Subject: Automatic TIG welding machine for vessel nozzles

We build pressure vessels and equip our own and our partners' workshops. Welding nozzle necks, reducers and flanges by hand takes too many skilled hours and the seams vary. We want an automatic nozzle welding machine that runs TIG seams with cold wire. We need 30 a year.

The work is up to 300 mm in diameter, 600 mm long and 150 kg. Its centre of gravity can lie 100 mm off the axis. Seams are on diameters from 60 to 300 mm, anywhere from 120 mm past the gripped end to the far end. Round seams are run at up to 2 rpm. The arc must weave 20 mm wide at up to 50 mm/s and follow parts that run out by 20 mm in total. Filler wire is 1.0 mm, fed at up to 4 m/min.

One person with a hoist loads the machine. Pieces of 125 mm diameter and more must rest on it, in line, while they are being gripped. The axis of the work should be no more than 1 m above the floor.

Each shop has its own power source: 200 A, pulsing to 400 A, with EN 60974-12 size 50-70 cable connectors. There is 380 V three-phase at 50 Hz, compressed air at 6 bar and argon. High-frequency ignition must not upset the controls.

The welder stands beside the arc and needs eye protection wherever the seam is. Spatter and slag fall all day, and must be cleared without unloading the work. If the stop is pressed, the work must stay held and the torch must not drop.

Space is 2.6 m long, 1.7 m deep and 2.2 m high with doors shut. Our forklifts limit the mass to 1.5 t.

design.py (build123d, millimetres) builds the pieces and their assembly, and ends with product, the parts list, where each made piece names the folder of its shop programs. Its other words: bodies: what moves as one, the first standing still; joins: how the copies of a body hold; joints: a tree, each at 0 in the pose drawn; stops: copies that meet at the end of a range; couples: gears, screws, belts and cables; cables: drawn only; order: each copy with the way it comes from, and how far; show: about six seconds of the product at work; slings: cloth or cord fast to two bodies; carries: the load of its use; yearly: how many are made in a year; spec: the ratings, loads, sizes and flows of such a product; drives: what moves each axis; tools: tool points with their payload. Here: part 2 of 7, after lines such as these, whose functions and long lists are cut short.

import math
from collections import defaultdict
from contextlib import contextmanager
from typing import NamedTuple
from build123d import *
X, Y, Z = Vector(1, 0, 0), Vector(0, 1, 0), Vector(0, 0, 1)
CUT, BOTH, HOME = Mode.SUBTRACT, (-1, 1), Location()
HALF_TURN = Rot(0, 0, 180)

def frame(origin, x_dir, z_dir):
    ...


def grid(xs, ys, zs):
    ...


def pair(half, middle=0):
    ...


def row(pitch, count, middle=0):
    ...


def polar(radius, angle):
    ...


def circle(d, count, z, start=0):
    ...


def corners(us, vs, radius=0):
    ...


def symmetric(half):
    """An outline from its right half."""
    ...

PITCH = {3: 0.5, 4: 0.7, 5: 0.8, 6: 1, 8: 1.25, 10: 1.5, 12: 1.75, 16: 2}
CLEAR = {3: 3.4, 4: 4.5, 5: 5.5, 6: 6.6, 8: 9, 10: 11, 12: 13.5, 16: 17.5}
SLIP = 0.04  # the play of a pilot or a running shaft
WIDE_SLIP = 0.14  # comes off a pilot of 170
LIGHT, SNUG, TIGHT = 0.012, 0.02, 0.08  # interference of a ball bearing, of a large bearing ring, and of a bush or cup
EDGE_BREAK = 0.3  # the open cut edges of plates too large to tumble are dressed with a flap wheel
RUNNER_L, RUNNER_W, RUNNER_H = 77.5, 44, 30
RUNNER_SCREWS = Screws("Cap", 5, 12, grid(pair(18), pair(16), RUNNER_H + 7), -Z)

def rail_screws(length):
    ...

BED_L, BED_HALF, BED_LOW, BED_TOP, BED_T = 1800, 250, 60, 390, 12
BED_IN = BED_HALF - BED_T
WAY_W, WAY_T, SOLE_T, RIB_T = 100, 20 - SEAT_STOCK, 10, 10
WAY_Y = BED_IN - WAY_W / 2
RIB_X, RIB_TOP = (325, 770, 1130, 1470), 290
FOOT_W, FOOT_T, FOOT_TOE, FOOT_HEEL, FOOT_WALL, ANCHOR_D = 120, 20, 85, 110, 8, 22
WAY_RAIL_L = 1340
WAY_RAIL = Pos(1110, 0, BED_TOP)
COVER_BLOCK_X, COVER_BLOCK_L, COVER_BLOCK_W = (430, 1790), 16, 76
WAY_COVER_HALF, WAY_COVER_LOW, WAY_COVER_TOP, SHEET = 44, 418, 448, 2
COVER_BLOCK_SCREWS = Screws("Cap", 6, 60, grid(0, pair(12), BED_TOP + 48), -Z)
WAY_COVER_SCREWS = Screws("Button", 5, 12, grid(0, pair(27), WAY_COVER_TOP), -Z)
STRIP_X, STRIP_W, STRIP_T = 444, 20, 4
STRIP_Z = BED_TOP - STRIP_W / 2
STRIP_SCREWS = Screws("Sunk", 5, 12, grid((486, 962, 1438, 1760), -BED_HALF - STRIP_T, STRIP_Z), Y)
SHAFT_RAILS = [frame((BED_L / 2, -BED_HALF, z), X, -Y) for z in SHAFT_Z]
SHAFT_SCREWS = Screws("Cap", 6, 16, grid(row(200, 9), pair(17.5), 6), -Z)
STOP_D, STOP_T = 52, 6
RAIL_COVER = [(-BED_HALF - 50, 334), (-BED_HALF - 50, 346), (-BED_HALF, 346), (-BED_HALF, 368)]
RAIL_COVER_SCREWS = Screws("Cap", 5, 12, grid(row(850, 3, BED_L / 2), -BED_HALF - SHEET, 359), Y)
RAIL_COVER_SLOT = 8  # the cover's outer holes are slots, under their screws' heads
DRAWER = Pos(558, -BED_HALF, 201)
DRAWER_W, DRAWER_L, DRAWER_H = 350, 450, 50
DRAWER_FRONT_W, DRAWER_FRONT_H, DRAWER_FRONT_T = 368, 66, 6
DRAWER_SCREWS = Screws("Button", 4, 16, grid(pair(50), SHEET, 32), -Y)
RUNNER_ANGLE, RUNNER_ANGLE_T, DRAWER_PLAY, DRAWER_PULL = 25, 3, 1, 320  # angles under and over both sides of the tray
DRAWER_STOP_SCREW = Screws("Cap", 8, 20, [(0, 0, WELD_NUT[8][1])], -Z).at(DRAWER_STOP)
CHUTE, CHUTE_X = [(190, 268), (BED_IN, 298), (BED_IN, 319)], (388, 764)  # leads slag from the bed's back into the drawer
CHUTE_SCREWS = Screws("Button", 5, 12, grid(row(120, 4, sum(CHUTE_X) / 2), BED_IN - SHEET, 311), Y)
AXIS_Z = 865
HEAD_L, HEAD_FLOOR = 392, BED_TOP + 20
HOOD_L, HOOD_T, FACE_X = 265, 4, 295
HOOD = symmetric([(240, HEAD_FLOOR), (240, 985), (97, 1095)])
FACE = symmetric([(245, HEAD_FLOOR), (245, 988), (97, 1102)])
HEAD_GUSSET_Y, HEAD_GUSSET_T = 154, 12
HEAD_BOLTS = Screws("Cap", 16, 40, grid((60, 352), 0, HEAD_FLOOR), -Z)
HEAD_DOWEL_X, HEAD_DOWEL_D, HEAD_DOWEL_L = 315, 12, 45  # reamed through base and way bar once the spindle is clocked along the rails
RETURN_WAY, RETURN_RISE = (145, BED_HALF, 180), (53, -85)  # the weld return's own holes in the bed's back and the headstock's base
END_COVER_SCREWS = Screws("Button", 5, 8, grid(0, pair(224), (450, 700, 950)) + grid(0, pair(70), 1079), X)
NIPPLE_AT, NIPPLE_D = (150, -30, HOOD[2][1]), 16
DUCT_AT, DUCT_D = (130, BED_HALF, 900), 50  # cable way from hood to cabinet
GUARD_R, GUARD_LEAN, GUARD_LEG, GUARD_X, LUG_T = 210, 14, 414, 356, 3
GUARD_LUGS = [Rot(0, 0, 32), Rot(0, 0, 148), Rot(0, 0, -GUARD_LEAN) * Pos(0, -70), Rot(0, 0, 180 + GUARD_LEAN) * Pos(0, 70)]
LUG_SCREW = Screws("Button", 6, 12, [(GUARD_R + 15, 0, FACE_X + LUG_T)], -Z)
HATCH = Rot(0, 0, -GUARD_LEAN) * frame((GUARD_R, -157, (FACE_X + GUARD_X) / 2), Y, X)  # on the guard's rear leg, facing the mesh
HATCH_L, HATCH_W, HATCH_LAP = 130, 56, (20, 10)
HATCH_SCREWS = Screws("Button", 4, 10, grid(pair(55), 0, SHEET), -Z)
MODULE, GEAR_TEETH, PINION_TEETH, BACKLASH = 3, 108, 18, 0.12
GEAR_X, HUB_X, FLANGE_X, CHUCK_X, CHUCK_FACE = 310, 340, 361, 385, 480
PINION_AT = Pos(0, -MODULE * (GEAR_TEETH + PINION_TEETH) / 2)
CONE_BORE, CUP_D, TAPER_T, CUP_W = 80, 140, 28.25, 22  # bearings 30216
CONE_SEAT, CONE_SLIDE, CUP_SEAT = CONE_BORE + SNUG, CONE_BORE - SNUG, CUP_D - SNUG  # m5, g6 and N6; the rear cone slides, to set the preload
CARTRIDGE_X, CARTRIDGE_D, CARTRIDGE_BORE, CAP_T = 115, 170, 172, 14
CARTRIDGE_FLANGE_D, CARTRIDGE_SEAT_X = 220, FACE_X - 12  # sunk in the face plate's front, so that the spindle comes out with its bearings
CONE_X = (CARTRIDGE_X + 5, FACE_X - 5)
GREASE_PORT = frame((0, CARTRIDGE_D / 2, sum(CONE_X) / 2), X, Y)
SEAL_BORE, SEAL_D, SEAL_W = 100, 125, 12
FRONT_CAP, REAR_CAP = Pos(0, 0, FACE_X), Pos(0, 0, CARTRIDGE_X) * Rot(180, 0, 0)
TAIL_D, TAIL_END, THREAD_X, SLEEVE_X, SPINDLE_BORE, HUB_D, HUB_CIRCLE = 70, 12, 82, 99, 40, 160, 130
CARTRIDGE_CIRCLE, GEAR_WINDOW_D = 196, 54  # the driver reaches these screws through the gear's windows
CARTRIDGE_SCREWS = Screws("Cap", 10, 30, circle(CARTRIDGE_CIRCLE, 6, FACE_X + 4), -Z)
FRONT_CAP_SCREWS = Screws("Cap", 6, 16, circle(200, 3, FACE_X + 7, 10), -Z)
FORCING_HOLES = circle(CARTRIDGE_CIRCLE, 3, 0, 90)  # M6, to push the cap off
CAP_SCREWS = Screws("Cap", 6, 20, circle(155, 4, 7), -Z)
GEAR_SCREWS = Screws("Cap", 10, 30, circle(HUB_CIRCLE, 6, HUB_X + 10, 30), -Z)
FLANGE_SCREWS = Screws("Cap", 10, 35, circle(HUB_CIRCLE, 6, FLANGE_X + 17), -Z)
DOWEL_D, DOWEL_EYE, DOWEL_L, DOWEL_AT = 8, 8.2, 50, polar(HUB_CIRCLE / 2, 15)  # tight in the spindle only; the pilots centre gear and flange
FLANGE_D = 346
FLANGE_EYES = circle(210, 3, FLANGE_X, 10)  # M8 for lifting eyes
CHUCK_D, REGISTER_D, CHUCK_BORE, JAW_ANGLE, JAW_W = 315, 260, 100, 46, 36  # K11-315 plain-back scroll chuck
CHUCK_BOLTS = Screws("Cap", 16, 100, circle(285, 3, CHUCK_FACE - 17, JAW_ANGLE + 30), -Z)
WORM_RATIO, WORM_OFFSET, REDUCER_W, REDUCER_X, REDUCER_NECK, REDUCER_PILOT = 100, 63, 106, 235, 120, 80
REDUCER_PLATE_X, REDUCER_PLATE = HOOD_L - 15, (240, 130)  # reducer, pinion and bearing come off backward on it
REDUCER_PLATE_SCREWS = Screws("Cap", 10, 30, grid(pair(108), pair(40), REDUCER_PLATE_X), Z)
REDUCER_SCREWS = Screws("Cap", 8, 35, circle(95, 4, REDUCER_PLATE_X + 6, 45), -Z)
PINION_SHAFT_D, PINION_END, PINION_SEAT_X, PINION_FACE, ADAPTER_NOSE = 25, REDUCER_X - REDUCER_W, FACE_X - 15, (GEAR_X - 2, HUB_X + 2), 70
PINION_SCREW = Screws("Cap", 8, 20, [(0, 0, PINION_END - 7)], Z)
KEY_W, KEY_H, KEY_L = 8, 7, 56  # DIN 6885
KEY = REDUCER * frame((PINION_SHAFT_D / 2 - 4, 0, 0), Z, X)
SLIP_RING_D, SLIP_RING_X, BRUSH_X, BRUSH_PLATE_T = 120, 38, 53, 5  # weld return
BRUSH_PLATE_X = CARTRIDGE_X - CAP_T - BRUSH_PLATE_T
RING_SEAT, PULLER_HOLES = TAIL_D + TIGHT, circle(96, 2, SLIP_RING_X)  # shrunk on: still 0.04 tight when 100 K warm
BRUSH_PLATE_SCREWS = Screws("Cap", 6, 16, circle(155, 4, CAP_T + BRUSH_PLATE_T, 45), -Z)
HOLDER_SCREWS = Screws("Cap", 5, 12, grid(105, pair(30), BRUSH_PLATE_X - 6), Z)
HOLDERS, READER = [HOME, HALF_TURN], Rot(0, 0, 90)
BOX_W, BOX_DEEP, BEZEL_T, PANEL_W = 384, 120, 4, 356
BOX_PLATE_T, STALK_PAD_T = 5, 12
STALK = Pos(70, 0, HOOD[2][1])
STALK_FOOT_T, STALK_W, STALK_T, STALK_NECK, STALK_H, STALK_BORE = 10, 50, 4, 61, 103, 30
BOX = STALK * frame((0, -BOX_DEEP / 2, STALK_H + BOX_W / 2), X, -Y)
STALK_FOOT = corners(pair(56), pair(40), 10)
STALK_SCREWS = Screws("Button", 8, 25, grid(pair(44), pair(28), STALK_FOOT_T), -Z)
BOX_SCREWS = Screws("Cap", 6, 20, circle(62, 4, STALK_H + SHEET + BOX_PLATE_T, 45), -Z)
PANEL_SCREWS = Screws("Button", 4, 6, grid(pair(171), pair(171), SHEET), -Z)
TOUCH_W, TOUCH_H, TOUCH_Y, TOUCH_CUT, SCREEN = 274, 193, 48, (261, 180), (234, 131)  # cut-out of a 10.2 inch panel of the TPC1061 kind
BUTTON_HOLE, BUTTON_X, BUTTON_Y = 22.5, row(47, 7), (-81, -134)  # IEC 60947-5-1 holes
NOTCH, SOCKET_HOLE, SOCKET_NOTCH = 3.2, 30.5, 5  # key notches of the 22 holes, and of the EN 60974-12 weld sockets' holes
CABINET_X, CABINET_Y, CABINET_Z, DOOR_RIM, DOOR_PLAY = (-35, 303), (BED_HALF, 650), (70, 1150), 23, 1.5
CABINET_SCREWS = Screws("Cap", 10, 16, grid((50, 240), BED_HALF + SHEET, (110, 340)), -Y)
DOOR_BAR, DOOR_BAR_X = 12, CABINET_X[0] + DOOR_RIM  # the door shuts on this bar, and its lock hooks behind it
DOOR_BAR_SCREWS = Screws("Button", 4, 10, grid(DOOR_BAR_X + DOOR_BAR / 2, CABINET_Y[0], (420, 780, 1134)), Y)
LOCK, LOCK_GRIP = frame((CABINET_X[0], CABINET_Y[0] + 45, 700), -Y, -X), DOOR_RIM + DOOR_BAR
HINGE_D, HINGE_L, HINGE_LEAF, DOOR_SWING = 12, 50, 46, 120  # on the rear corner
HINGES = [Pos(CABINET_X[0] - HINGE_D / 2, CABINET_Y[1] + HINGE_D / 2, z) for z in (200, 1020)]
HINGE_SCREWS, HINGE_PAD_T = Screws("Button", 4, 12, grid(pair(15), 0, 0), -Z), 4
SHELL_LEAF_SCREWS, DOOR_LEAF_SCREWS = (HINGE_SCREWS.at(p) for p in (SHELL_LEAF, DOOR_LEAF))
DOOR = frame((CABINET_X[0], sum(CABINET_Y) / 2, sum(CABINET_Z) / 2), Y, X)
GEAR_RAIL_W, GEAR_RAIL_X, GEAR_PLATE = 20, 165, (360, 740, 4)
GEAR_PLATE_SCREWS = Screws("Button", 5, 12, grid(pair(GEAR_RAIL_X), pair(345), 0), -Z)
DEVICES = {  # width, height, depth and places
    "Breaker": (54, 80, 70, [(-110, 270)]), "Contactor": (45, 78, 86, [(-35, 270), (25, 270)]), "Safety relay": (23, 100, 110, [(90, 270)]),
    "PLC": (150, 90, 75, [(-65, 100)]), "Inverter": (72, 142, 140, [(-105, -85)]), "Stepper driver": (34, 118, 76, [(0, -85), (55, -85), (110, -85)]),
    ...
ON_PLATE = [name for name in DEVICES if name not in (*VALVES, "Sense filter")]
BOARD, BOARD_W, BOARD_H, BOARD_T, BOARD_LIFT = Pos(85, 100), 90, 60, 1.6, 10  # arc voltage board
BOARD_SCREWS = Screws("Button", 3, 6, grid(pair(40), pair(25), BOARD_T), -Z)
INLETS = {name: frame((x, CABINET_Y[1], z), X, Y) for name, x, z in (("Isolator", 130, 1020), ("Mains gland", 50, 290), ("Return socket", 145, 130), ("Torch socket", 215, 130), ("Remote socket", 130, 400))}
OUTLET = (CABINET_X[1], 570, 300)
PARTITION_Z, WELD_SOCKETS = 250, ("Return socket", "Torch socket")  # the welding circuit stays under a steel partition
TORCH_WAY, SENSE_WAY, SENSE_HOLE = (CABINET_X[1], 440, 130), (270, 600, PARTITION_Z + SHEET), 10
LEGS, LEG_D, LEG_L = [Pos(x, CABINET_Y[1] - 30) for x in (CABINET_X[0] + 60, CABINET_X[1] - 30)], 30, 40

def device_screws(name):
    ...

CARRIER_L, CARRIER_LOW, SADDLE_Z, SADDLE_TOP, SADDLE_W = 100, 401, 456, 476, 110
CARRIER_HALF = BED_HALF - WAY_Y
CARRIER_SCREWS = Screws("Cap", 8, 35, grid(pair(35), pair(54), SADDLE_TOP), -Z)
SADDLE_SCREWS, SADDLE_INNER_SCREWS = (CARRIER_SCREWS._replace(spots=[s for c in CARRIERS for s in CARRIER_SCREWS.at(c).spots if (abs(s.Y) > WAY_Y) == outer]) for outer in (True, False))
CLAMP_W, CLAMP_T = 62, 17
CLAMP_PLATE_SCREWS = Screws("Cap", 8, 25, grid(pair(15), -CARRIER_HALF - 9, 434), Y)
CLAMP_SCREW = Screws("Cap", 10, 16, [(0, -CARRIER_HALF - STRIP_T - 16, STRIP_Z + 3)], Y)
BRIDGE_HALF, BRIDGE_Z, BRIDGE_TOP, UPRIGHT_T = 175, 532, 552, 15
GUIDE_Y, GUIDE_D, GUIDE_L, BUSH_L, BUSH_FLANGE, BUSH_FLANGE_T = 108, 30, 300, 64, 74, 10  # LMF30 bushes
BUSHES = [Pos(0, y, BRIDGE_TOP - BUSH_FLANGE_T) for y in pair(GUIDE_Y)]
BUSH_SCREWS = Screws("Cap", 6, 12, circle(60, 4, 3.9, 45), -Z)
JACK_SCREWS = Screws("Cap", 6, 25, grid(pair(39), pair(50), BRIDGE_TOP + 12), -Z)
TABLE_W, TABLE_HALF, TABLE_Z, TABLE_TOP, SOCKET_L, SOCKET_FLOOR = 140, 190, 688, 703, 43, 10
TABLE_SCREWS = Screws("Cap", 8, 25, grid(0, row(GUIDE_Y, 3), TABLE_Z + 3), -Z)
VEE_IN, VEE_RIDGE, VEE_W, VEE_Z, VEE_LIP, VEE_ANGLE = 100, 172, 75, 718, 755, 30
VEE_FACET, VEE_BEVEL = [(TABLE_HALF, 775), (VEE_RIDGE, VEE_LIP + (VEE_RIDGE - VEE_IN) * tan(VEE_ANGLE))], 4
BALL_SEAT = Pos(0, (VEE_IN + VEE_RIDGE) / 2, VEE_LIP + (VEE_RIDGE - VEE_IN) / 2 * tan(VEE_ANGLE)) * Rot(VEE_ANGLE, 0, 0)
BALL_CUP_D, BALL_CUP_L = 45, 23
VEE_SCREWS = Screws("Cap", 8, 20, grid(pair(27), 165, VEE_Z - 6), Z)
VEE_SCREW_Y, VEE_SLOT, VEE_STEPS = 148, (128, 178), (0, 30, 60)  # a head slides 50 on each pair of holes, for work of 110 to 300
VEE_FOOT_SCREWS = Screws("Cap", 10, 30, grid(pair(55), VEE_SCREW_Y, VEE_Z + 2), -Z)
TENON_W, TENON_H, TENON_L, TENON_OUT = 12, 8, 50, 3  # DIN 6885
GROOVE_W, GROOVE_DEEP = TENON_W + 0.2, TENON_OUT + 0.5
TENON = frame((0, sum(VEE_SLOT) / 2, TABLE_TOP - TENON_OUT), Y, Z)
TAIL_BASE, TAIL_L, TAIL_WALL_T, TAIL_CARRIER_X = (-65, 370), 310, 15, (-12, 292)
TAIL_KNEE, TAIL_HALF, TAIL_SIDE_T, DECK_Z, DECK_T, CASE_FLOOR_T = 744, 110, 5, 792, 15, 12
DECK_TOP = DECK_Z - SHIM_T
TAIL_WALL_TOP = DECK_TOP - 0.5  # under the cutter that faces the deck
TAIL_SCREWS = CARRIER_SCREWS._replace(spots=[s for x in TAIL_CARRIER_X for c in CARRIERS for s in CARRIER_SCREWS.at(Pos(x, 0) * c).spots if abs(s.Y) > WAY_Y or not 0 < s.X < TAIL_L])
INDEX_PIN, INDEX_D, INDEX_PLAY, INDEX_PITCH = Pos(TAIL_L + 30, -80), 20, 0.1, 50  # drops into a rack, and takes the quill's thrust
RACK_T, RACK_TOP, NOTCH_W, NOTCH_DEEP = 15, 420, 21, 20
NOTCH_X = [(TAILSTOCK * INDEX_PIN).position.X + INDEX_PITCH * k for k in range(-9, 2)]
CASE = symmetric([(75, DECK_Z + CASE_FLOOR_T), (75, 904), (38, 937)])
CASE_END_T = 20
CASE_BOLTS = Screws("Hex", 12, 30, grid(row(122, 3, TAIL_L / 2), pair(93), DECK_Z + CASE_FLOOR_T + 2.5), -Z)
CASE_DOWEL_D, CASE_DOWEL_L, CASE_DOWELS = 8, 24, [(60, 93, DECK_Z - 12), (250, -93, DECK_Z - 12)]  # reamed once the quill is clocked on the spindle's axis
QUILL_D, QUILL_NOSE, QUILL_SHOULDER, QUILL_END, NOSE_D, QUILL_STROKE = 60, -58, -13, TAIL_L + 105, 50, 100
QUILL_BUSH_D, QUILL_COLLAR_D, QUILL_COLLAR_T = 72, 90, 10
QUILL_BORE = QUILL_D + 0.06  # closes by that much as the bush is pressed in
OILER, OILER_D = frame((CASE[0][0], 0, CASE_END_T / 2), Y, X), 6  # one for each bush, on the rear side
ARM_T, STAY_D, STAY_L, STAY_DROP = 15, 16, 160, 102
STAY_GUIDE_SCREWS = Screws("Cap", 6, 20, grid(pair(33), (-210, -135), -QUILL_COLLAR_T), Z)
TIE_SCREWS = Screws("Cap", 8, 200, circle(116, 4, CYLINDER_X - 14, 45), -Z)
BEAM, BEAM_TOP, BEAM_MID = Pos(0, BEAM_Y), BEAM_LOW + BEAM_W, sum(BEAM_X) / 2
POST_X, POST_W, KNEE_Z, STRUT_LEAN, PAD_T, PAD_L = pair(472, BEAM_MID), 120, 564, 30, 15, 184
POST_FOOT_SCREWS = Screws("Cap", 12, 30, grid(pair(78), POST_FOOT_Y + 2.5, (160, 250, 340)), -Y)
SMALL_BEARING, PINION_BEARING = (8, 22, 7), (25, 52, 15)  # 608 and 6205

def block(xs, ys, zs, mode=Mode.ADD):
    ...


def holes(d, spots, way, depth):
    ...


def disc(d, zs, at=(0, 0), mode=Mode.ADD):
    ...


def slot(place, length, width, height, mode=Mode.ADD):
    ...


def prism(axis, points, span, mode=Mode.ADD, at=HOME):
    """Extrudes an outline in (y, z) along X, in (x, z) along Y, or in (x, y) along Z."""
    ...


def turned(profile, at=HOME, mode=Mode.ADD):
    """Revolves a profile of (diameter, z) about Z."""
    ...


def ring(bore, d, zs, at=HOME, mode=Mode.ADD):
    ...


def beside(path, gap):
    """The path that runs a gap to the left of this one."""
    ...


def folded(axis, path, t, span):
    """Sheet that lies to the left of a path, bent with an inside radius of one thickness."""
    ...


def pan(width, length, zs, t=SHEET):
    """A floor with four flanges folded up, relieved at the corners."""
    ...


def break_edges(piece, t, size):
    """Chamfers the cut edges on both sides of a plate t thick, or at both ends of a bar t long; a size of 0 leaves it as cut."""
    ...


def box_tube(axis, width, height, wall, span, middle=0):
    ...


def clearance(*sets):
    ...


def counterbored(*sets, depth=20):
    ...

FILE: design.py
def tapped(*sets, past=None):
    """Threads at their major diameter; blind ones are drilled four pitches past the screw's tip."""
    for s in sets:
        holes(s.d, s.spots, s.way, s.length + (math.ceil(4 * PITCH[s.d]) if past is None else past))


def tapped_through(*sets):
    tapped(*sets, past=20)


def teeth(count, span):
    """Cuts involute tooth gaps of 20 degrees, with a tooth on +x."""
    pitch, root = MODULE * count / 2, MODULE * (count / 2 - 1.25)
    base = pitch * math.cos(math.radians(20))
    involute = lambda r: math.degrees(math.sqrt(r * r - base * base) / base - math.acos(base / r))
    half_gap = lambda r: 90 / count + math.degrees(BACKLASH / 2 / pitch) + involute(max(r, base)) - involute(pitch)
    radii = [max(base, root), pitch - 0.2 * MODULE, pitch + 0.2 * MODULE, pitch + 0.7 * MODULE, pitch + 1.25 * MODULE]
    with BuildSketch() as gap:
        with BuildLine():
            for s in BOTH:
                Spline([polar(r, s * half_gap(r)) for r in radii])
                if base > root:
                    Line(polar(root, s * half_gap(root)), polar(base, s * half_gap(base)))
            for r in (root, radii[-1]):
                Line(polar(r, -half_gap(r)), polar(r, half_gap(r)))
        make_face()
    extrude([Pos(0, 0, span[0]) * Rot(0, 0, 360 * (k + 0.5) / count) * gap.face() for k in range(count)], span[1] - span[0], dir=Z, mode=CUT)


# ---------------------------------------------------------------- made pieces: bed
def make_bed_front(edge=EDGE_BREAK):
    """The shield rails' threads are spotted through the rails themselves, clamped in line on the welded bed."""
    with BuildPart() as piece:
        block((0, BED_L), (-BED_HALF, -BED_IN), (BED_LOW, BED_TOP))
        prism(Y, corners(pair(DRAWER_W / 2 + 1), (-0.5, DRAWER_H + 3), 1), (0, BED_T), CUT, DRAWER)
        break_edges(piece, BED_T, edge)
        tapped_through(STRIP_SCREWS, RAIL_COVER_SCREWS, *[SHAFT_SCREWS.at(p) for p in SHAFT_RAILS])
    return piece.part


def make_bed_back(edge=EDGE_BREAK):
    with BuildPart() as piece:
        block((0, BED_L), (BED_IN, BED_HALF), (BED_LOW, BED_TOP))
        holes(DUCT_D + 10, [RETURN_WAY], -Y, BED_T)
        break_edges(piece, BED_T, edge)
        tapped_through(CABINET_SCREWS, CHUTE_SCREWS, *[POST_FOOT_SCREWS.at(BEAM * Pos(x, 0)) for x in POST_X])
    return piece.part


def make_bed_end(edge=EDGE_BREAK):
    with BuildPart() as piece:
        gap, low, high = BED_IN - WAY_W - 0.5, BED_LOW + SOLE_T, BED_TOP - WAY_T
        prism(X, symmetric([(gap, BED_LOW), (gap, low), (BED_IN, low), (BED_IN, high), (gap, high), (gap, BED_TOP - 1)]), pair(RIB_T / 2))
        break_edges(piece, RIB_T, edge)
    return piece.part


def make_bed_rib(edge=EDGE_BREAK):
    with BuildPart() as piece:
        gap, high = BED_IN - WAY_W, BED_TOP - WAY_T
        prism(X, symmetric([(BED_IN, BED_LOW + SOLE_T), (BED_IN, high), (gap, high), (gap, RIB_TOP, 20)]), pair(RIB_T / 2))
        prism(X, corners(pair(150), (130, 230), 30), pair(RIB_T), CUT)
        break_edges(piece, RIB_T, edge)
    return piece.part


def make_way_bar(edge=EDGE_BREAK):
    with BuildPart() as piece:
        block((0, BED_L), pair(WAY_W / 2), (BED_TOP - WAY_T, BED_TOP))
        break_edges(piece, BED_L, edge)
        tapped_through(HEAD_BOLTS, rail_screws(WAY_RAIL_L).at(WAY_RAIL), *[COVER_BLOCK_SCREWS.at(Pos(x, 0)) for x in COVER_BLOCK_X])
        disc(HEAD_DOWEL_D, (BED_TOP - WAY_T, BED_TOP), (HEAD_DOWEL_X, 0), CUT)
    return piece.part


def make_index_rack():
    with BuildPart() as piece:
        span = pair(RACK_T / 2, INDEX_PIN.position.Y)
        block((RIB_X[2] - RIB_T, BED_L - RIB_T), span, (RIB_TOP, RACK_TOP))
        for x in NOTCH_X:
            prism(Y, corners(pair(NOTCH_W / 2, x), pair(NOTCH_DEEP, RACK_TOP), 1.5), span, CUT)
    return piece.part


def make_bed_sole():
    with BuildPart() as piece:
        block((0, BED_L), pair(WAY_W / 2), (0, SOLE_T))
    return piece.part


def make_foot_plate():
    with BuildPart() as piece:
        block(pair(FOOT_W / 2), (-FOOT_TOE, FOOT_HEEL), (0, FOOT_T))
        disc(ANCHOR_D, (0, FOOT_T), (0, 38 - FOOT_TOE), CUT)
    return piece.part


def make_foot_cheek():
    with BuildPart() as piece:
        prism(X, [(-FOOT_TOE, FOOT_T), (FOOT_HEEL, FOOT_T), (FOOT_HEEL, BED_LOW), (0, BED_LOW), (-FOOT_TOE, FOOT_T + 4)], pair(FOOT_WALL / 2))
    return piece.part


def make_middle_foot_plate():
    with BuildPart() as piece:
        block(pair(FOOT_W / 2), (0, FOOT_HEEL), (0, FOOT_T))
    return piece.part


def make_middle_foot_cheek():
    with BuildPart() as piece:
        block(pair(FOOT_WALL / 2), (0, FOOT_HEEL), (FOOT_T, BED_LOW))
    return piece.part


def make_foot_web():
    with BuildPart() as piece:
        block(pair(FOOT_W / 2 - FOOT_WALL), (FOOT_HEEL - FOOT_WALL, FOOT_HEEL), (FOOT_T, BED_LOW))
    return piece.part


def make_drawer_runner():
    with BuildPart() as piece:
        w, t = RUNNER_ANGLE, RUNNER_ANGLE_T
        prism(Y, [(0, 0), (w, 0), (w, t), (t, t), (t, w), (0, w)], pair(BED_IN))
    return piece.part


def make_slag_chute():
    with BuildPart() as piece:
        folded(X, CHUTE, SHEET, CHUTE_X)
        clearance(CHUTE_SCREWS)
    return piece.part


def make_drawer_tray(edge=EDGE_BREAK):
    with BuildPart() as piece:
        pan(DRAWER_W, DRAWER_L, (0, DRAWER_H))
        break_edges(piece, SHEET, edge)
        clearance(*[s.at(Pos(0, -DRAWER_L / 2)) for s in (DRAWER_SCREWS, DRAWER_STOP_SCREW)])
    return piece.part


def make_drawer_front(edge=EDGE_BREAK):
    with BuildPart() as piece:
        prism(Y, corners(pair(DRAWER_FRONT_W / 2), pair(DRAWER_FRONT_H / 2, DRAWER_H / 2 + 1), 3), (-DRAWER_FRONT_T, 0))
        break_edges(piece, DRAWER_FRONT_T, edge)
        clearance(DRAWER_SCREWS)
    return piece.part


def make_clamp_strip():
    with BuildPart() as piece:
        block((STRIP_X, BED_L), (-BED_HALF - STRIP_T, -BED_HALF), pair(STRIP_W / 2, STRIP_Z))
        with Locations(*[Plane(s, z_dir=-Y) for s in STRIP_SCREWS.spots]):
            CounterSinkHole(CLEAR[5] / 2, 5.6, STRIP_T, 90)
    return piece.part


def make_rail_cover(edge=EDGE_BREAK):
    with BuildPart() as piece:
        folded(X, RAIL_COVER, SHEET, (0, BED_L))
        break_edges(piece, SHEET, edge)
        left, middle, right = RAIL_COVER_SCREWS.singly()
        clearance(middle)
        for screw in (left, right):
            slot(frame(screw.spots[0], X, screw.way), RAIL_COVER_SLOT, CLEAR[screw.d], SHEET, CUT)
    return piece.part


def make_stop_disc():
    with BuildPart() as piece:
        ring(CLEAR[6], STOP_D, (0, STOP_T))
    return piece.part


def make_way_cover(edge=EDGE_BREAK):
    with BuildPart() as piece:
        folded(X, symmetric([(WAY_COVER_HALF, WAY_COVER_LOW), (WAY_COVER_HALF, WAY_COVER_TOP)]), SHEET, (COVER_BLOCK_X[0] - COVER_BLOCK_L / 2, COVER_BLOCK_X[1] + COVER_BLOCK_L / 2))
        break_edges(piece, SHEET, edge)
        clearance(*[WAY_COVER_SCREWS.at(Pos(x, 0)) for x in COVER_BLOCK_X])
    return piece.part


def make_cover_block():
    """Carries a way cover, and ends the carriers' travel."""
    with BuildPart() as piece:
        block(pair(COVER_BLOCK_L / 2), pair(COVER_BLOCK_W / 2), (BED_TOP, WAY_COVER_TOP - SHEET))
        counterbored(COVER_BLOCK_SCREWS)
        tapped(WAY_COVER_SCREWS)
    return piece.part


# ---------------------------------------------------------------- made pieces: headstock
def make_headstock_base(edge=EDGE_BREAK):
    with BuildPart() as piece:
        block((0, HEAD_L), pair(BED_HALF - 2), (BED_TOP, HEAD_FLOOR))
        break_edges(piece, HEAD_FLOOR - BED_TOP, edge)
        prism(Z, corners((108, 255), (-58, 138), 20), (BED_TOP, HEAD_FLOOR), CUT)  # the motor hangs through it
        disc(DUCT_D, (BED_TOP, HEAD_FLOOR), RETURN_RISE, CUT)
        clearance(*[HEAD_BOLTS.at(Pos(0, y)) for y in pair(WAY_Y)])
        holes(HEAD_DOWEL_D, grid(HEAD_DOWEL_X, pair(WAY_Y), BED_TOP), Z, HEAD_FLOOR - BED_TOP)
    return piece.part


def make_face_plate(edge=EDGE_BREAK):
    """Both bores and the cartridge's seat are cut after welding, from the milled sole."""
    with BuildPart() as piece:
        prism(Z, [(y, z - AXIS_Z) for y, z in FACE], (HOOD_L, FACE_X))
        break_edges(piece, FACE_X - HOOD_L, edge)
        disc(CARTRIDGE_BORE, (HOOD_L, FACE_X), mode=CUT)
        disc(CARTRIDGE_FLANGE_D + 1, (CARTRIDGE_SEAT_X, FACE_X), mode=CUT)
        ring(0, ADAPTER_NOSE, (HOOD_L, FACE_X), PINION_AT, CUT)
        tapped_through(CARTRIDGE_SCREWS, REDUCER_PLATE_SCREWS.at(PINION_AT))
        tapped(*[LUG_SCREW.at(p) for p in GUARD_LUGS])
    return piece.part


def make_headstock_gusset():
    with BuildPart() as piece:
        prism(Y, [(FACE_X, HEAD_FLOOR), (HEAD_L, HEAD_FLOOR), (HEAD_L, 478), (FACE_X + 14, 555), (FACE_X, 555)], pair(HEAD_GUSSET_T / 2))
    return piece.part


def make_hood(edge=EDGE_BREAK):
    with BuildPart() as piece:
        folded(X, HOOD, HOOD_T, (0, HOOD_L))
        break_edges(piece, HOOD_T, edge)
        clearance(STALK_SCREWS.at(STALK))
        holes(STALK_BORE, [STALK.position], -Z, HOOD_T)
        holes(NIPPLE_D + 0.5, [NIPPLE_AT], -Z, HOOD_T)
        holes(DUCT_D, [DUCT_AT], -Y, 20)
    return piece.part


def make_stalk_pad():
    with BuildPart() as piece:
        span = (-HOOD_T - STALK_PAD_T, -HOOD_T)
        prism(Z, STALK_FOOT, span)
        disc(STALK_BORE, span, mode=CUT)
        tapped(STALK_SCREWS)
    return piece.part


def make_end_frame():
    with BuildPart() as piece:
        outer = [(*p, 2 * HOOD_T * (p[1] > HEAD_FLOOR)) for p in beside(HOOD, HOOD_T)]
        prism(X, outer + beside(HOOD, 28)[::-1], (SHEET, SHEET + 6))
        tapped(END_COVER_SCREWS)
    return piece.part


def make_end_cover(edge=EDGE_BREAK):
    with BuildPart() as piece:
        prism(X, [(y, max(z, HEAD_FLOOR + 1), 6) for y, z in beside(HOOD, HOOD_T + 1)], (0, SHEET))
        for z in row(20, 6, 560):  # vents
            prism(X, corners(pair(90), pair(4, z), 3), (0, SHEET), CUT)
        break_edges(piece, SHEET, edge)
        clearance(END_COVER_SCREWS)
    return piece.part


def make_guard_face(edge=EDGE_BREAK):
    with BuildPart() as piece:
        with BuildSketch(Plane.XY.offset(GUARD_X)):
            with BuildLine():
                start = Vector(polar(GUARD_R, -GUARD_LEAN))
                end = start + Vector(polar(GUARD_LEG, -90 - GUARD_LEAN))
                ThreePointArc(start, (0, GUARD_R), (-start.X, start.Y))
                Polyline((-start.X, start.Y), (-end.X, end.Y), end, start)
            make_face()
        extrude(amount=SHEET, dir=Z)
        break_edges(piece, SHEET, edge)
        disc(HUB_D + 8, (GUARD_X, GUARD_X + SHEET), mode=CUT)
    return piece.part


def make_guard_band():
    with BuildPart() as piece:
        with BuildSketch(Plane.XY.offset(FACE_X)):
            with BuildLine():
                starts = [Vector(polar(r, -GUARD_LEAN)) for r in (GUARD_R, GUARD_R - SHEET)]
                leg = Vector(polar(GUARD_LEG, -90 - GUARD_LEAN))
                Polyline(starts[0], starts[0] + leg, starts[1] + leg, starts[1])
                mirror(about=Plane.YZ)
                for start in starts:
                    ThreePointArc(start, (0, start.length), (-start.X, start.Y))
            make_face()
        extrude(amount=GUARD_X - FACE_X, dir=Z)
        prism(Z, corners(pair(HATCH_L / 2 - HATCH_LAP[0]), pair(HATCH_W / 2 - HATCH_LAP[1]), 5), (-SHEET, 0), CUT, HATCH)
        clearance(HATCH_SCREWS.at(HATCH))
    return piece.part


def make_guard_lug():
    with BuildPart() as piece:
        prism(Z, [(GUARD_R, -12), (GUARD_R + 26, -12, 8), (GUARD_R + 26, 12, 8), (GUARD_R, 12)], (FACE_X, FACE_X + LUG_T))
        clearance(LUG_SCREW)
    return piece.part


def make_guard_hatch():
    """Opens on the teeth, and carries the nipple that greases them."""
    with BuildPart() as piece:
        prism(Z, corners(pair(HATCH_L / 2), pair(HATCH_W / 2), 5), (0, SHEET))
        disc(NIPPLE_D + 0.5, (0, SHEET), mode=CUT)
        clearance(HATCH_SCREWS)
    return piece.part


def make_bearing_cartridge():
    with BuildPart() as piece:
        rear, front, pilot = CONE_X[0] + TAPER_T, CONE_X[1] - TAPER_T, CARTRIDGE_BORE - WIDE_SLIP
        turned([(CUP_D + 2, CARTRIDGE_X), (CARTRIDGE_D, CARTRIDGE_X), (CARTRIDGE_D, HOOD_L - 2), (pilot, HOOD_L), (pilot, CARTRIDGE_SEAT_X), (CARTRIDGE_FLANGE_D, CARTRIDGE_SEAT_X), (CARTRIDGE_FLANGE_D, FACE_X),
                (CUP_D + 2, FACE_X), (CUP_SEAT, FACE_X - 1), (CUP_SEAT, front), (128, front), (128, rear), (CUP_SEAT, rear), (CUP_SEAT, CARTRIDGE_X + 1)])
        clearance(CARTRIDGE_SCREWS)
        tapped_through(FRONT_CAP_SCREWS)
        tapped(CAP_SCREWS.at(REAR_CAP))
        holes(6, [GREASE_PORT.position], -Y, 30)
    return piece.part


def seal_cap(d):
    pilot, seat = CUP_D - SLIP, CAP_T - SEAL_W
    turned([(118, -3), (pilot - 1, -3), (pilot, -2.5), (pilot, 0), (d, 0), (d, CAP_T), (SEAL_D + 1, CAP_T), (SEAL_D, CAP_T - 1), (SEAL_D, seat), (118, seat)])


def make_bearing_cap():
    with BuildPart() as piece:
        seal_cap(CARTRIDGE_D)
        counterbored(CAP_SCREWS)
        tapped_through(BRUSH_PLATE_SCREWS)
    return piece.part


def make_front_cap():
    with BuildPart() as piece:
        seal_cap(CARTRIDGE_FLANGE_D)
        counterbored(*[s.at(FRONT_CAP.inverse()) for s in (CARTRIDGE_SCREWS, FRONT_CAP_SCREWS)])
        holes(6, FORCING_HOLES, Z, CAP_T)
    return piece.part


def make_spindle():
    with BuildPart() as piece:
        relief, front, pilot, nose = SLEEVE_X + 3, CONE_X[1] - TAPER_T, CHUCK_BORE - SLIP, FLANGE_X + 14
        turned([(SPINDLE_BORE, TAIL_END), (TAIL_D - 2, TAIL_END), (TAIL_D, TAIL_END + 1), (TAIL_D, SLIP_RING_X - 1), (RING_SEAT, SLIP_RING_X), (RING_SEAT, THREAD_X),
                (CONE_BORE - 3, THREAD_X), (CONE_BORE, THREAD_X + 1.5), (CONE_BORE, relief), (CONE_BORE - 3, relief), (CONE_BORE - 3, relief + 5),
                (CONE_SLIDE, relief + 5), (CONE_SLIDE, front - 1), (CONE_SEAT, front), (CONE_SEAT, CONE_X[1]),
                (SEAL_BORE - 2, CONE_X[1]), (SEAL_BORE, CONE_X[1] + 2), (SEAL_BORE, HUB_X), (HUB_D, HUB_X), (HUB_D, FLANGE_X),
                (pilot, FLANGE_X), (pilot, nose - 1), (pilot - 2, nose), (SPINDLE_BORE, nose)])
        counterbored(GEAR_SCREWS)
        tapped(FLANGE_SCREWS)
        disc(DOWEL_D, (HUB_X, FLANGE_X), DOWEL_AT, CUT)
    return piece.part


def make_seal_sleeve():
    with BuildPart() as piece:
        turned([(CONE_BORE + 0.1, SLEEVE_X), (SEAL_BORE - 1, SLEEVE_X), (SEAL_BORE, SLEEVE_X + 1), (SEAL_BORE, CONE_X[0]), (CONE_BORE + 0.1, CONE_X[0])])
    return piece.part


def make_spindle_gear():
    """Its teeth are induction hardened, and its bore is ground afterwards."""
    with BuildPart() as piece:
        tip, bore = MODULE * (GEAR_TEETH + 2), SEAL_BORE + SLIP
        turned([(bore, GEAR_X), (tip, GEAR_X), (tip, HUB_X), (bore + 2, HUB_X), (bore, HUB_X - 1)])
        holes(GEAR_WINDOW_D, circle(CARTRIDGE_FLANGE_D, 6, GEAR_X), Z, HUB_X - GEAR_X)
        tapped_through(GEAR_SCREWS)
        disc(DOWEL_EYE, (GEAR_X, HUB_X), DOWEL_AT, CUT)
        teeth(GEAR_TEETH, (GEAR_X, HUB_X))
    return piece.part


def make_pinion_shaft():
    with BuildPart() as piece:
        tip, end, span = MODULE * (PINION_TEETH + 2), PINION_END + 1, PINION_FACE
        turned([(0, end), (PINION_SHAFT_D - 2, end), (PINION_SHAFT_D, end + 1), (PINION_SHAFT_D, PINION_SEAT_X - 1), (PINION_SHAFT_D + LIGHT, PINION_SEAT_X),
                (PINION_SHAFT_D + LIGHT, FACE_X), (31, FACE_X), (31, span[0]), (tip, span[0]), (tip, span[1]), (0, span[1])])
        slot(KEY, KEY_L, KEY_W, KEY_H, CUT)
        tapped(PINION_SCREW)
        teeth(PINION_TEETH, span)
    return piece.part


def make_pinion_washer():
    with BuildPart() as piece:
        ring(CLEAR[8], 36, (PINION_END - 5, PINION_END))
    return piece.part


def make_pinion_spacer():
    """Between the reducer's hollow shaft and the bearing's inner ring."""
    with BuildPart() as piece:
        ring(PINION_SHAFT_D + 0.2, 32, (REDUCER_X, FACE_X - PINION_BEARING[2]))
    return piece.part


def make_reducer_adapter():
    with BuildPart() as piece:
        nose, seat, width = ADAPTER_NOSE - SLIP, PINION_BEARING[1] - SNUG, PINION_BEARING[2]
        turned([(REDUCER_PILOT, REDUCER_X), (115, REDUCER_X), (115, REDUCER_PLATE_X), (nose, REDUCER_PLATE_X), (nose, FACE_X - 1), (nose - 2, FACE_X), (seat + 1, FACE_X), (seat, FACE_X - 0.5),
                (seat, FACE_X - width), (46, FACE_X - width), (46, REDUCER_X + 4), (REDUCER_PILOT, REDUCER_X + 4)])
        clearance(REDUCER_SCREWS)
    return piece.part


def make_reducer_plate():
    with BuildPart() as piece:
        prism(Z, corners(pair(REDUCER_PLATE[0] / 2), pair(REDUCER_PLATE[1] / 2), 12), (REDUCER_PLATE_X, HOOD_L))
        disc(ADAPTER_NOSE + 1, (REDUCER_PLATE_X, HOOD_L), mode=CUT)
        clearance(REDUCER_PLATE_SCREWS)
        counterbored(REDUCER_SCREWS)
    return piece.part


def make_chuck_flange():
    """The weld return crosses both its bolted faces, which are masked for blackening."""
    with BuildPart() as piece:
        spigot = REGISTER_D - SLIP  # register of the K11-315 chuck
        turned([(CHUCK_BORE + 2, FLANGE_X), (FLANGE_D - 2, FLANGE_X), (FLANGE_D, FLANGE_X + 1), (FLANGE_D, CHUCK_X - 1), (FLANGE_D - 2, CHUCK_X), (spigot, CHUCK_X),
                (spigot, CHUCK_X + 4), (spigot - 2, CHUCK_X + 5), (CHUCK_BORE, CHUCK_X + 5), (CHUCK_BORE, FLANGE_X + 1)])
        counterbored(FLANGE_SCREWS)
        tapped_through(CHUCK_BOLTS)
        holes(8, FLANGE_EYES, Z, 30)
        disc(DOWEL_EYE, (FLANGE_X, CHUCK_X + 5), DOWEL_AT, CUT)
    return piece.part


def make_slip_ring():
    with BuildPart() as piece:
        hub = THREAD_X - 14
        turned([(TAIL_D, SLIP_RING_X), (SLIP_RING_D, SLIP_RING_X), (SLIP_RING_D, hub), (96, hub), (96, THREAD_X), (TAIL_D + 2, THREAD_X), (TAIL_D, THREAD_X - 1)])
        holes(8, PULLER_HOLES, Z, 22)  # M8 for a puller
    return piece.part


def make_brush_plate():
    with BuildPart() as piece:
        span = (BRUSH_PLATE_X, BRUSH_PLATE_X + BRUSH_PLATE_T)
        prism(Z, symmetric([(50, -80, 10), (85, -42), (122, -42, 5), (122, 42, 5), (85, 42), (42, 85), (42, 122, 5)]), span)
        disc(SLIP_RING_D + 4, span, mode=CUT)
        clearance(BRUSH_PLATE_SCREWS.at(REAR_CAP))
        tapped(*[HOLDER_SCREWS.at(p) for p in (*HOLDERS, READER)])
    return piece.part


# ---------------------------------------------------------------- made pieces: control box and cabinet
def keyed_hole(place, d=BUTTON_HOLE, notch=NOTCH):
    ring(0, d, (-SHEET, 0), place, CUT)
    prism(Z, corners(pair(notch / 2), (0, (d + notch) / 2)), (-SHEET, 0), CUT, place)


def make_stalk_foot():
    with BuildPart() as piece:
        prism(Z, STALK_FOOT, (0, STALK_FOOT_T))
        disc(STALK_BORE, (0, STALK_FOOT_T), mode=CUT)
        clearance(STALK_SCREWS)
    return piece.part


def make_stalk():
    with BuildPart() as piece:
        box_tube(Z, STALK_W, STALK_W, STALK_T, (STALK_FOOT_T, STALK_NECK))
    return piece.part


def make_stalk_head():
    with BuildPart() as piece:
        turned([(STALK_BORE, STALK_NECK), (76, STALK_NECK), (76, STALK_NECK + 8), (86, STALK_NECK + 11), (86, STALK_H), (STALK_BORE, STALK_H)])
        tapped(BOX_SCREWS)
    return piece.part

def make_control_box(edge=EDGE_BREAK):
    with BuildPart() as piece:
        pan(BOX_W, BOX_W, (-BOX_DEEP, -BEZEL_T))
        break_edges(piece, SHEET, edge)
        clearance(BOX_SCREWS.at(BOX.inverse() * STALK))
        holes(STALK_BORE, [(0, -BOX_W / 2, -BOX_DEEP / 2)], Y, SHEET)
    return piece.part


def make_box_floor_plate():
    """Spreads the stalk's moment over the control box's floor."""
    with BuildPart() as piece:
        span = (STALK_H + SHEET, STALK_H + SHEET + BOX_PLATE_T)
        prism(Z, corners(pair(150), pair(BOX_DEEP / 2 - 6), 5), span)
        disc(STALK_BORE, span, mode=CUT)
        clearance(BOX_SCREWS)
    return piece.part


def make_terminal_pad():
    with BuildPart() as piece:
        prism(Z, corners(pair(55), pair(42), 5), (-BOX_PLATE_T, 0))
        tapped(device_screws("Terminal row"))
    return piece.part


def make_control_bezel(edge=EDGE_BREAK):
    with BuildPart() as piece:
        prism(Z, corners(pair(BOX_W / 2), pair(BOX_W / 2), 2), (-BEZEL_T, 0))
        prism(Z, corners(pair(164), pair(164), 5), (-BEZEL_T, 0), CUT)
        break_edges(piece, BEZEL_T, edge)
        tapped(PANEL_SCREWS)
    return piece.part


def make_control_panel(edge=EDGE_BREAK):
    with BuildPart() as piece:
        prism(Z, corners(pair(PANEL_W / 2), pair(PANEL_W / 2), 2), (0, SHEET))
        break_edges(piece, SHEET, edge)
        prism(Z, corners(pair(TOUCH_CUT[0] / 2), pair(TOUCH_CUT[1] / 2, TOUCH_Y), 1), (0, SHEET), CUT)
        for spot in grid(BUTTON_X, BUTTON_Y, SHEET):
            keyed_hole(Pos(spot))
        clearance(PANEL_SCREWS)
    return piece.part


def make_cabinet_shell(edge=EDGE_BREAK):
    with BuildPart() as piece:
        (left, right), (front, rear) = CABINET_X, CABINET_Y
        folded(Z, [(left, front), (right, front), (right, rear), (left, rear)], SHEET, (CABINET_Z[0] + SHEET, CABINET_Z[1] - SHEET))
        break_edges(piece, SHEET, edge)
        clearance(CABINET_SCREWS, DOOR_BAR_SCREWS, *[SHELL_LEAF_SCREWS.at(p) for p in HINGES])
        holes(DUCT_D, [DUCT_AT, RETURN_WAY], Y, SHEET)
        holes(DUCT_D, [OUTLET, TORCH_WAY], -X, SHEET)
        for name, place in INLETS.items():
            keyed_hole(place, *((SOCKET_HOLE, SOCKET_NOTCH) if name in WELD_SOCKETS else ()))
    return piece.part


def make_cabinet_lid(edge=EDGE_BREAK):
    with BuildPart() as piece:
        prism(Z, corners(CABINET_X, CABINET_Y, 2 * SHEET), (0, SHEET))
        break_edges(piece, SHEET, edge)
    return piece.part


def make_cabinet_partition():
    with BuildPart() as piece:
        right, front, rear, tongue = CABINET_X[1] - SHEET, CABINET_Y[0] + SHEET, CABINET_Y[1] - SHEET, CABINET_X[0] + 2 * SHEET
        prism(Z, [(0, front), (right, front, 3), (right, rear, 3), (0, rear), (0, rear - 30), (tongue, rear - 30), (tongue, front + 10), (0, front + 10)], (PARTITION_Z, PARTITION_Z + SHEET))
        holes(SENSE_HOLE, [SENSE_WAY], -Z, SHEET)
    return piece.part


def make_door_bar():
    with BuildPart() as piece:
        block((DOOR_BAR_X, DOOR_BAR_X + DOOR_BAR), (CABINET_Y[0] + SHEET, CABINET_Y[0] + SHEET + DOOR_BAR), (PARTITION_Z + 10, CABINET_Z[1] - 6))
        tapped_through(DOOR_BAR_SCREWS)
    return piece.part


def make_hinge_pad():
    with BuildPart() as piece:
        back = -HINGE_D / 2 - SHEET
        prism(Z, corners(pair(HINGE_L / 2), pair(7), 2), (back - HINGE_PAD_T, back))
        tapped(HINGE_SCREWS)
    return piece.part


def make_cabinet_leg():
    with BuildPart() as piece:
        ring(12, LEG_D, (CABINET_Z[0] - LEG_L, CABINET_Z[0]))
    return piece.part


def make_cabinet_door(edge=EDGE_BREAK):
    with BuildPart() as piece:
        pan(CABINET_Y[1] - CABINET_Y[0] - 2 * (SHEET + DOOR_PLAY), CABINET_Z[1] - CABINET_Z[0] - 3 * SHEET, (0, DOOR_RIM))
        for y in (*row(16, 5, -290), *row(16, 5, 420)):  # vents
            prism(Z, corners(pair(100), pair(3, y), 2), (0, SHEET), CUT)
        break_edges(piece, SHEET, edge)
        clearance(*[DOOR_LEAF_SCREWS.at(DOOR.inverse() * p) for p in HINGES])
        keyed_hole(DOOR.inverse() * LOCK)
    return piece.part


def make_switchgear_rail():
    with BuildPart() as piece:
        block(pair(5), pair(GEAR_PLATE[1] / 2), (-GEAR_PLATE[2] - GEAR_RAIL_W, -GEAR_PLATE[2]))
        tapped(GEAR_PLATE_SCREWS.at(Pos(GEAR_RAIL_X, 0)))
    return piece.part


def make_switchgear_plate():
    with BuildPart() as piece:
        prism(Z, corners(pair(GEAR_PLATE[0] / 2), pair(GEAR_PLATE[1] / 2), 5), (-GEAR_PLATE[2], 0))
        clearance(GEAR_PLATE_SCREWS)
        tapped(BOARD_SCREWS.at(BOARD), *[device_screws(name).at(Pos(p)) for name in ON_PLATE for p in DEVICES[name][3]])
    return piece.part


def make_arc_voltage_board():
    with BuildPart() as piece:
        prism(Z, corners(pair(BOARD_W / 2), pair(BOARD_H / 2)), (0, BOARD_T))
        holes(3.2, BOARD_SCREWS.spots, -Z, BOARD_T)
    return piece.part


# ---------------------------------------------------------------- made pieces: supports
def make_carrier():
    """Sits on a runner, and reaches up round both skirts of the way cover."""
    with BuildPart() as piece:
        seat, trough = BED_TOP + RUNNER_H, WAY_COVER_LOW - 4
        prism(X, symmetric([(RUNNER_W / 2 + 1, seat), (RUNNER_W / 2 + 1, CARRIER_LOW), (CARRIER_HALF, CARRIER_LOW), (CARRIER_HALF, SADDLE_Z), (WAY_COVER_HALF + 2, SADDLE_Z),
                            (WAY_COVER_HALF + 2, trough), (32, trough), (32, seat + 16)]), pair(CARRIER_L / 2))
        counterbored(RUNNER_SCREWS.at(Pos(0, 0, BED_TOP)))
        tapped(CARRIER_SCREWS)
        tapped(CLAMP_PLATE_SCREWS, past=1)
    return piece.part


def make_clamp_plate():
    with BuildPart() as piece:
        back = -CARRIER_HALF
        prism(Y, symmetric([(14, STRIP_Z - 8), (CLAMP_W / 2, STRIP_Z + 10), (CLAMP_W / 2, SADDLE_Z - 1)]), (back - CLAMP_T, back))
        block(pair(CLAMP_W), (back - STRIP_T - 1, back), (STRIP_Z - 10, CARRIER_LOW), CUT)
        counterbored(CLAMP_PLATE_SCREWS)
        tapped(CLAMP_SCREW)
    return piece.part


def make_saddle(edge=EDGE_BREAK):
    with BuildPart() as piece:
        block(pair(SADDLE_W / 2), pair(BED_HALF), (SADDLE_Z, SADDLE_TOP))
        break_edges(piece, SADDLE_TOP - SADDLE_Z, edge)
        holes(GUIDE_D + 8, grid(0, row(GUIDE_Y, 3), SADDLE_Z), Z, SADDLE_TOP - SADDLE_Z)
        clearance(SADDLE_SCREWS, SADDLE_INNER_SCREWS)
    return piece.part


def make_saddle_upright():
    with BuildPart() as piece:
        block(pair(SADDLE_W / 2), (BRIDGE_HALF - UPRIGHT_T, BRIDGE_HALF), (SADDLE_TOP, BRIDGE_Z))
    return piece.part


def make_saddle_bridge(edge=EDGE_BREAK):
    with BuildPart() as piece:
        block(pair(SADDLE_W / 2), pair(BRIDGE_HALF), (BRIDGE_Z, BRIDGE_TOP))
        break_edges(piece, BRIDGE_TOP - BRIDGE_Z, edge)
        holes(GUIDE_D + 4, grid(0, row(GUIDE_Y, 3), BRIDGE_Z), Z, BRIDGE_TOP - BRIDGE_Z)
        holes(BUSH_FLANGE + 1, [p.position for p in BUSHES], Z, BUSH_FLANGE_T)
        tapped_through(JACK_SCREWS, *[BUSH_SCREWS.at(p) for p in BUSHES])
    return piece.part


def make_guide_post():
    """Cut from induction-hardened shafting, whose core is soft enough to tap."""
    with BuildPart() as piece:
        top = TABLE_Z - SOCKET_FLOOR
        disc(GUIDE_D, (top - GUIDE_L, top))
        tapped(TABLE_SCREWS)
    return piece.part


def make_post_socket():
    with BuildPart() as piece:
        low, floor, bore = TABLE_Z - SOCKET_L, TABLE_Z - SOCKET_FLOOR, GUIDE_D + SLIP
        turned([(bore + 1, low), (38, low), (38, TABLE_Z), (CLEAR[8], TABLE_Z), (CLEAR[8], floor), (bore, floor), (bore, low + 0.5)])
    return piece.part


def make_support_table(edge=EDGE_BREAK):
    with BuildPart() as piece:
        block(pair(TABLE_W / 2), pair(TABLE_HALF), (TABLE_Z, TABLE_TOP))
        if edge:
            chamfer(piece.edges(), edge)
        counterbored(TABLE_SCREWS)
        block(pair(GROOVE_W / 2), pair(TABLE_HALF), (TABLE_TOP - GROOVE_DEEP, TABLE_TOP), CUT)
        tapped_through(*[VEE_FOOT_SCREWS.at(turn * Pos(0, -step)) for turn in (HOME, HALF_TURN) for step in VEE_STEPS])
    return piece.part


def make_vee_foot():
    with BuildPart() as piece:
        block(pair(TABLE_W / 2), (VEE_IN + 15, TABLE_HALF), (TABLE_TOP, VEE_Z))
        counterbored(VEE_SCREWS)
        slot(TENON, TENON_L, TENON_W, TENON_H, CUT)
        for x, _, _ in VEE_FOOT_SCREWS.spots:
            slot(Pos(x, 0) * TENON, VEE_SLOT[1] - VEE_SLOT[0] + CLEAR[10], CLEAR[10], 30, CUT)
    return piece.part


def make_vee_head():
    with BuildPart() as piece:
        prism(X, [(VEE_IN, VEE_Z), (TABLE_HALF, VEE_Z), *VEE_FACET, (VEE_IN, VEE_LIP)], pair(VEE_W / 2))
        chamfer(piece.faces().sort_by(Axis.Z)[-1].edges().filter_by(Axis.X, reverse=True), VEE_BEVEL)
        ring(0, BALL_CUP_D - TIGHT, (-BALL_CUP_L, 1), BALL_SEAT, CUT)
        tapped(VEE_SCREWS)
    return piece.part


# ---------------------------------------------------------------- made pieces: tailstock
def make_tailstock_base(edge=EDGE_BREAK):
    with BuildPart() as piece:
        block(TAIL_BASE, pair(BED_HALF), (SADDLE_Z, SADDLE_TOP))
        break_edges(piece, SADDLE_TOP - SADDLE_Z, edge)
        prism(Z, corners((55, TAIL_L - 55), pair(100), 20), (SADDLE_Z, SADDLE_TOP), CUT)
        clearance(TAIL_SCREWS)
        ring(0, INDEX_D, (SADDLE_Z, SADDLE_TOP), INDEX_PIN, CUT)
    return piece.part


def make_index_pin():
    with BuildPart() as piece:
        d, tip, top = INDEX_D - INDEX_PLAY, RACK_TOP - NOTCH_DEEP + 2, SADDLE_TOP + 30
        turned([(0, tip), (d - 4, tip), (d, tip + 3), (d, SADDLE_TOP), (28, SADDLE_TOP), (28, top - 2), (24, top), (0, top)])
    return piece.part


def make_tailstock_wall(edge=EDGE_BREAK):
    with BuildPart() as piece:
        prism(Z, [(y, z - AXIS_Z) for y, z in symmetric([(BED_HALF - 4, SADDLE_TOP), (TAIL_HALF, TAIL_KNEE), (TAIL_HALF, TAIL_WALL_TOP)])], (0, TAIL_WALL_T))
        break_edges(piece, TAIL_WALL_T, edge)
        disc(STAY_D + 4, (0, TAIL_WALL_T), (0, -STAY_DROP), CUT)
        tapped_through(STAY_GUIDE_SCREWS)
    return piece.part


def make_tailstock_side():
    with BuildPart() as piece:
        folded(X, [(BED_HALF - 24, SADDLE_TOP + 2.1), (TAIL_HALF - 4, TAIL_KNEE - 6), (TAIL_HALF - 4, DECK_TOP - DECK_T)], TAIL_SIDE_T, pair(TAIL_L / 2 - TAIL_WALL_T))
    return piece.part


def make_tailstock_deck(edge=EDGE_BREAK):
    with BuildPart() as piece:
        block((TAIL_WALL_T, TAIL_L - TAIL_WALL_T), pair(TAIL_HALF - 2), (DECK_TOP - DECK_T, DECK_TOP))
        break_edges(piece, DECK_T, edge)
        tapped(CASE_BOLTS)
        holes(CASE_DOWEL_D, [(x, y, DECK_TOP) for x, y, _ in CASE_DOWELS], -Z, DECK_T)
    return piece.part


def make_tailstock_gusset():
    with BuildPart() as piece:
        prism(Y, [(-60, SADDLE_TOP), (0, SADDLE_TOP), (0, 567), (-24, 567)], pair(TAIL_WALL_T / 2))
    return piece.part


def make_quill_case_shim():
    with BuildPart() as piece:
        block((TAIL_WALL_T, TAIL_L - TAIL_WALL_T), pair(TAIL_HALF - 2), (DECK_TOP, DECK_Z))
        clearance(CASE_BOLTS)
        holes(CASE_DOWEL_D + 3, CASE_DOWELS, Z, CASE_DOWEL_L)
    return piece.part


def make_quill_case_floor(edge=EDGE_BREAK):
    with BuildPart() as piece:
        block((0, TAIL_L), pair(TAIL_HALF), (DECK_Z, DECK_Z + CASE_FLOOR_T))
        break_edges(piece, CASE_FLOOR_T, edge)
        clearance(CASE_BOLTS)
        holes(CASE_DOWEL_D, CASE_DOWELS, Z, CASE_DOWEL_L)
    return piece.part


def quill_case_end():
    prism(Z, [(y, z - AXIS_Z) for y, z in CASE], (0, CASE_END_T))
    disc(QUILL_BUSH_D, (0, CASE_END_T), mode=CUT)
    holes(OILER_D, [OILER.position], -X, OILER.position.X)


def make_quill_case_front():
    with BuildPart() as piece:
        quill_case_end()
    return piece.part


def make_quill_case_back():
    with BuildPart() as piece:
        quill_case_end()
        tapped_through(TIE_SCREWS.at(Pos(0, 0, CASE_END_T - TAIL_L)))
    return piece.part


def make_quill_case_hood():
    with BuildPart() as piece:
        folded(X, CASE, HOOD_T, (CASE_END_T, TAIL_L - CASE_END_T))
    return piece.part


def make_quill_bush():
    with BuildPart() as piece:
        tight = QUILL_BUSH_D + TIGHT
        turned([(QUILL_D + 1, -QUILL_COLLAR_T), (QUILL_COLLAR_D - 2, -QUILL_COLLAR_T), (QUILL_COLLAR_D, 1 - QUILL_COLLAR_T), (QUILL_COLLAR_D, 0), (tight, 0), (tight, 29), (tight - 1, 30),
                (QUILL_D + 1, 30), (QUILL_BORE, 29.5), (QUILL_BORE, 0.5 - QUILL_COLLAR_T)])
        holes(4.5, [OILER.position], -X, OILER.position.X)
    return piece.part
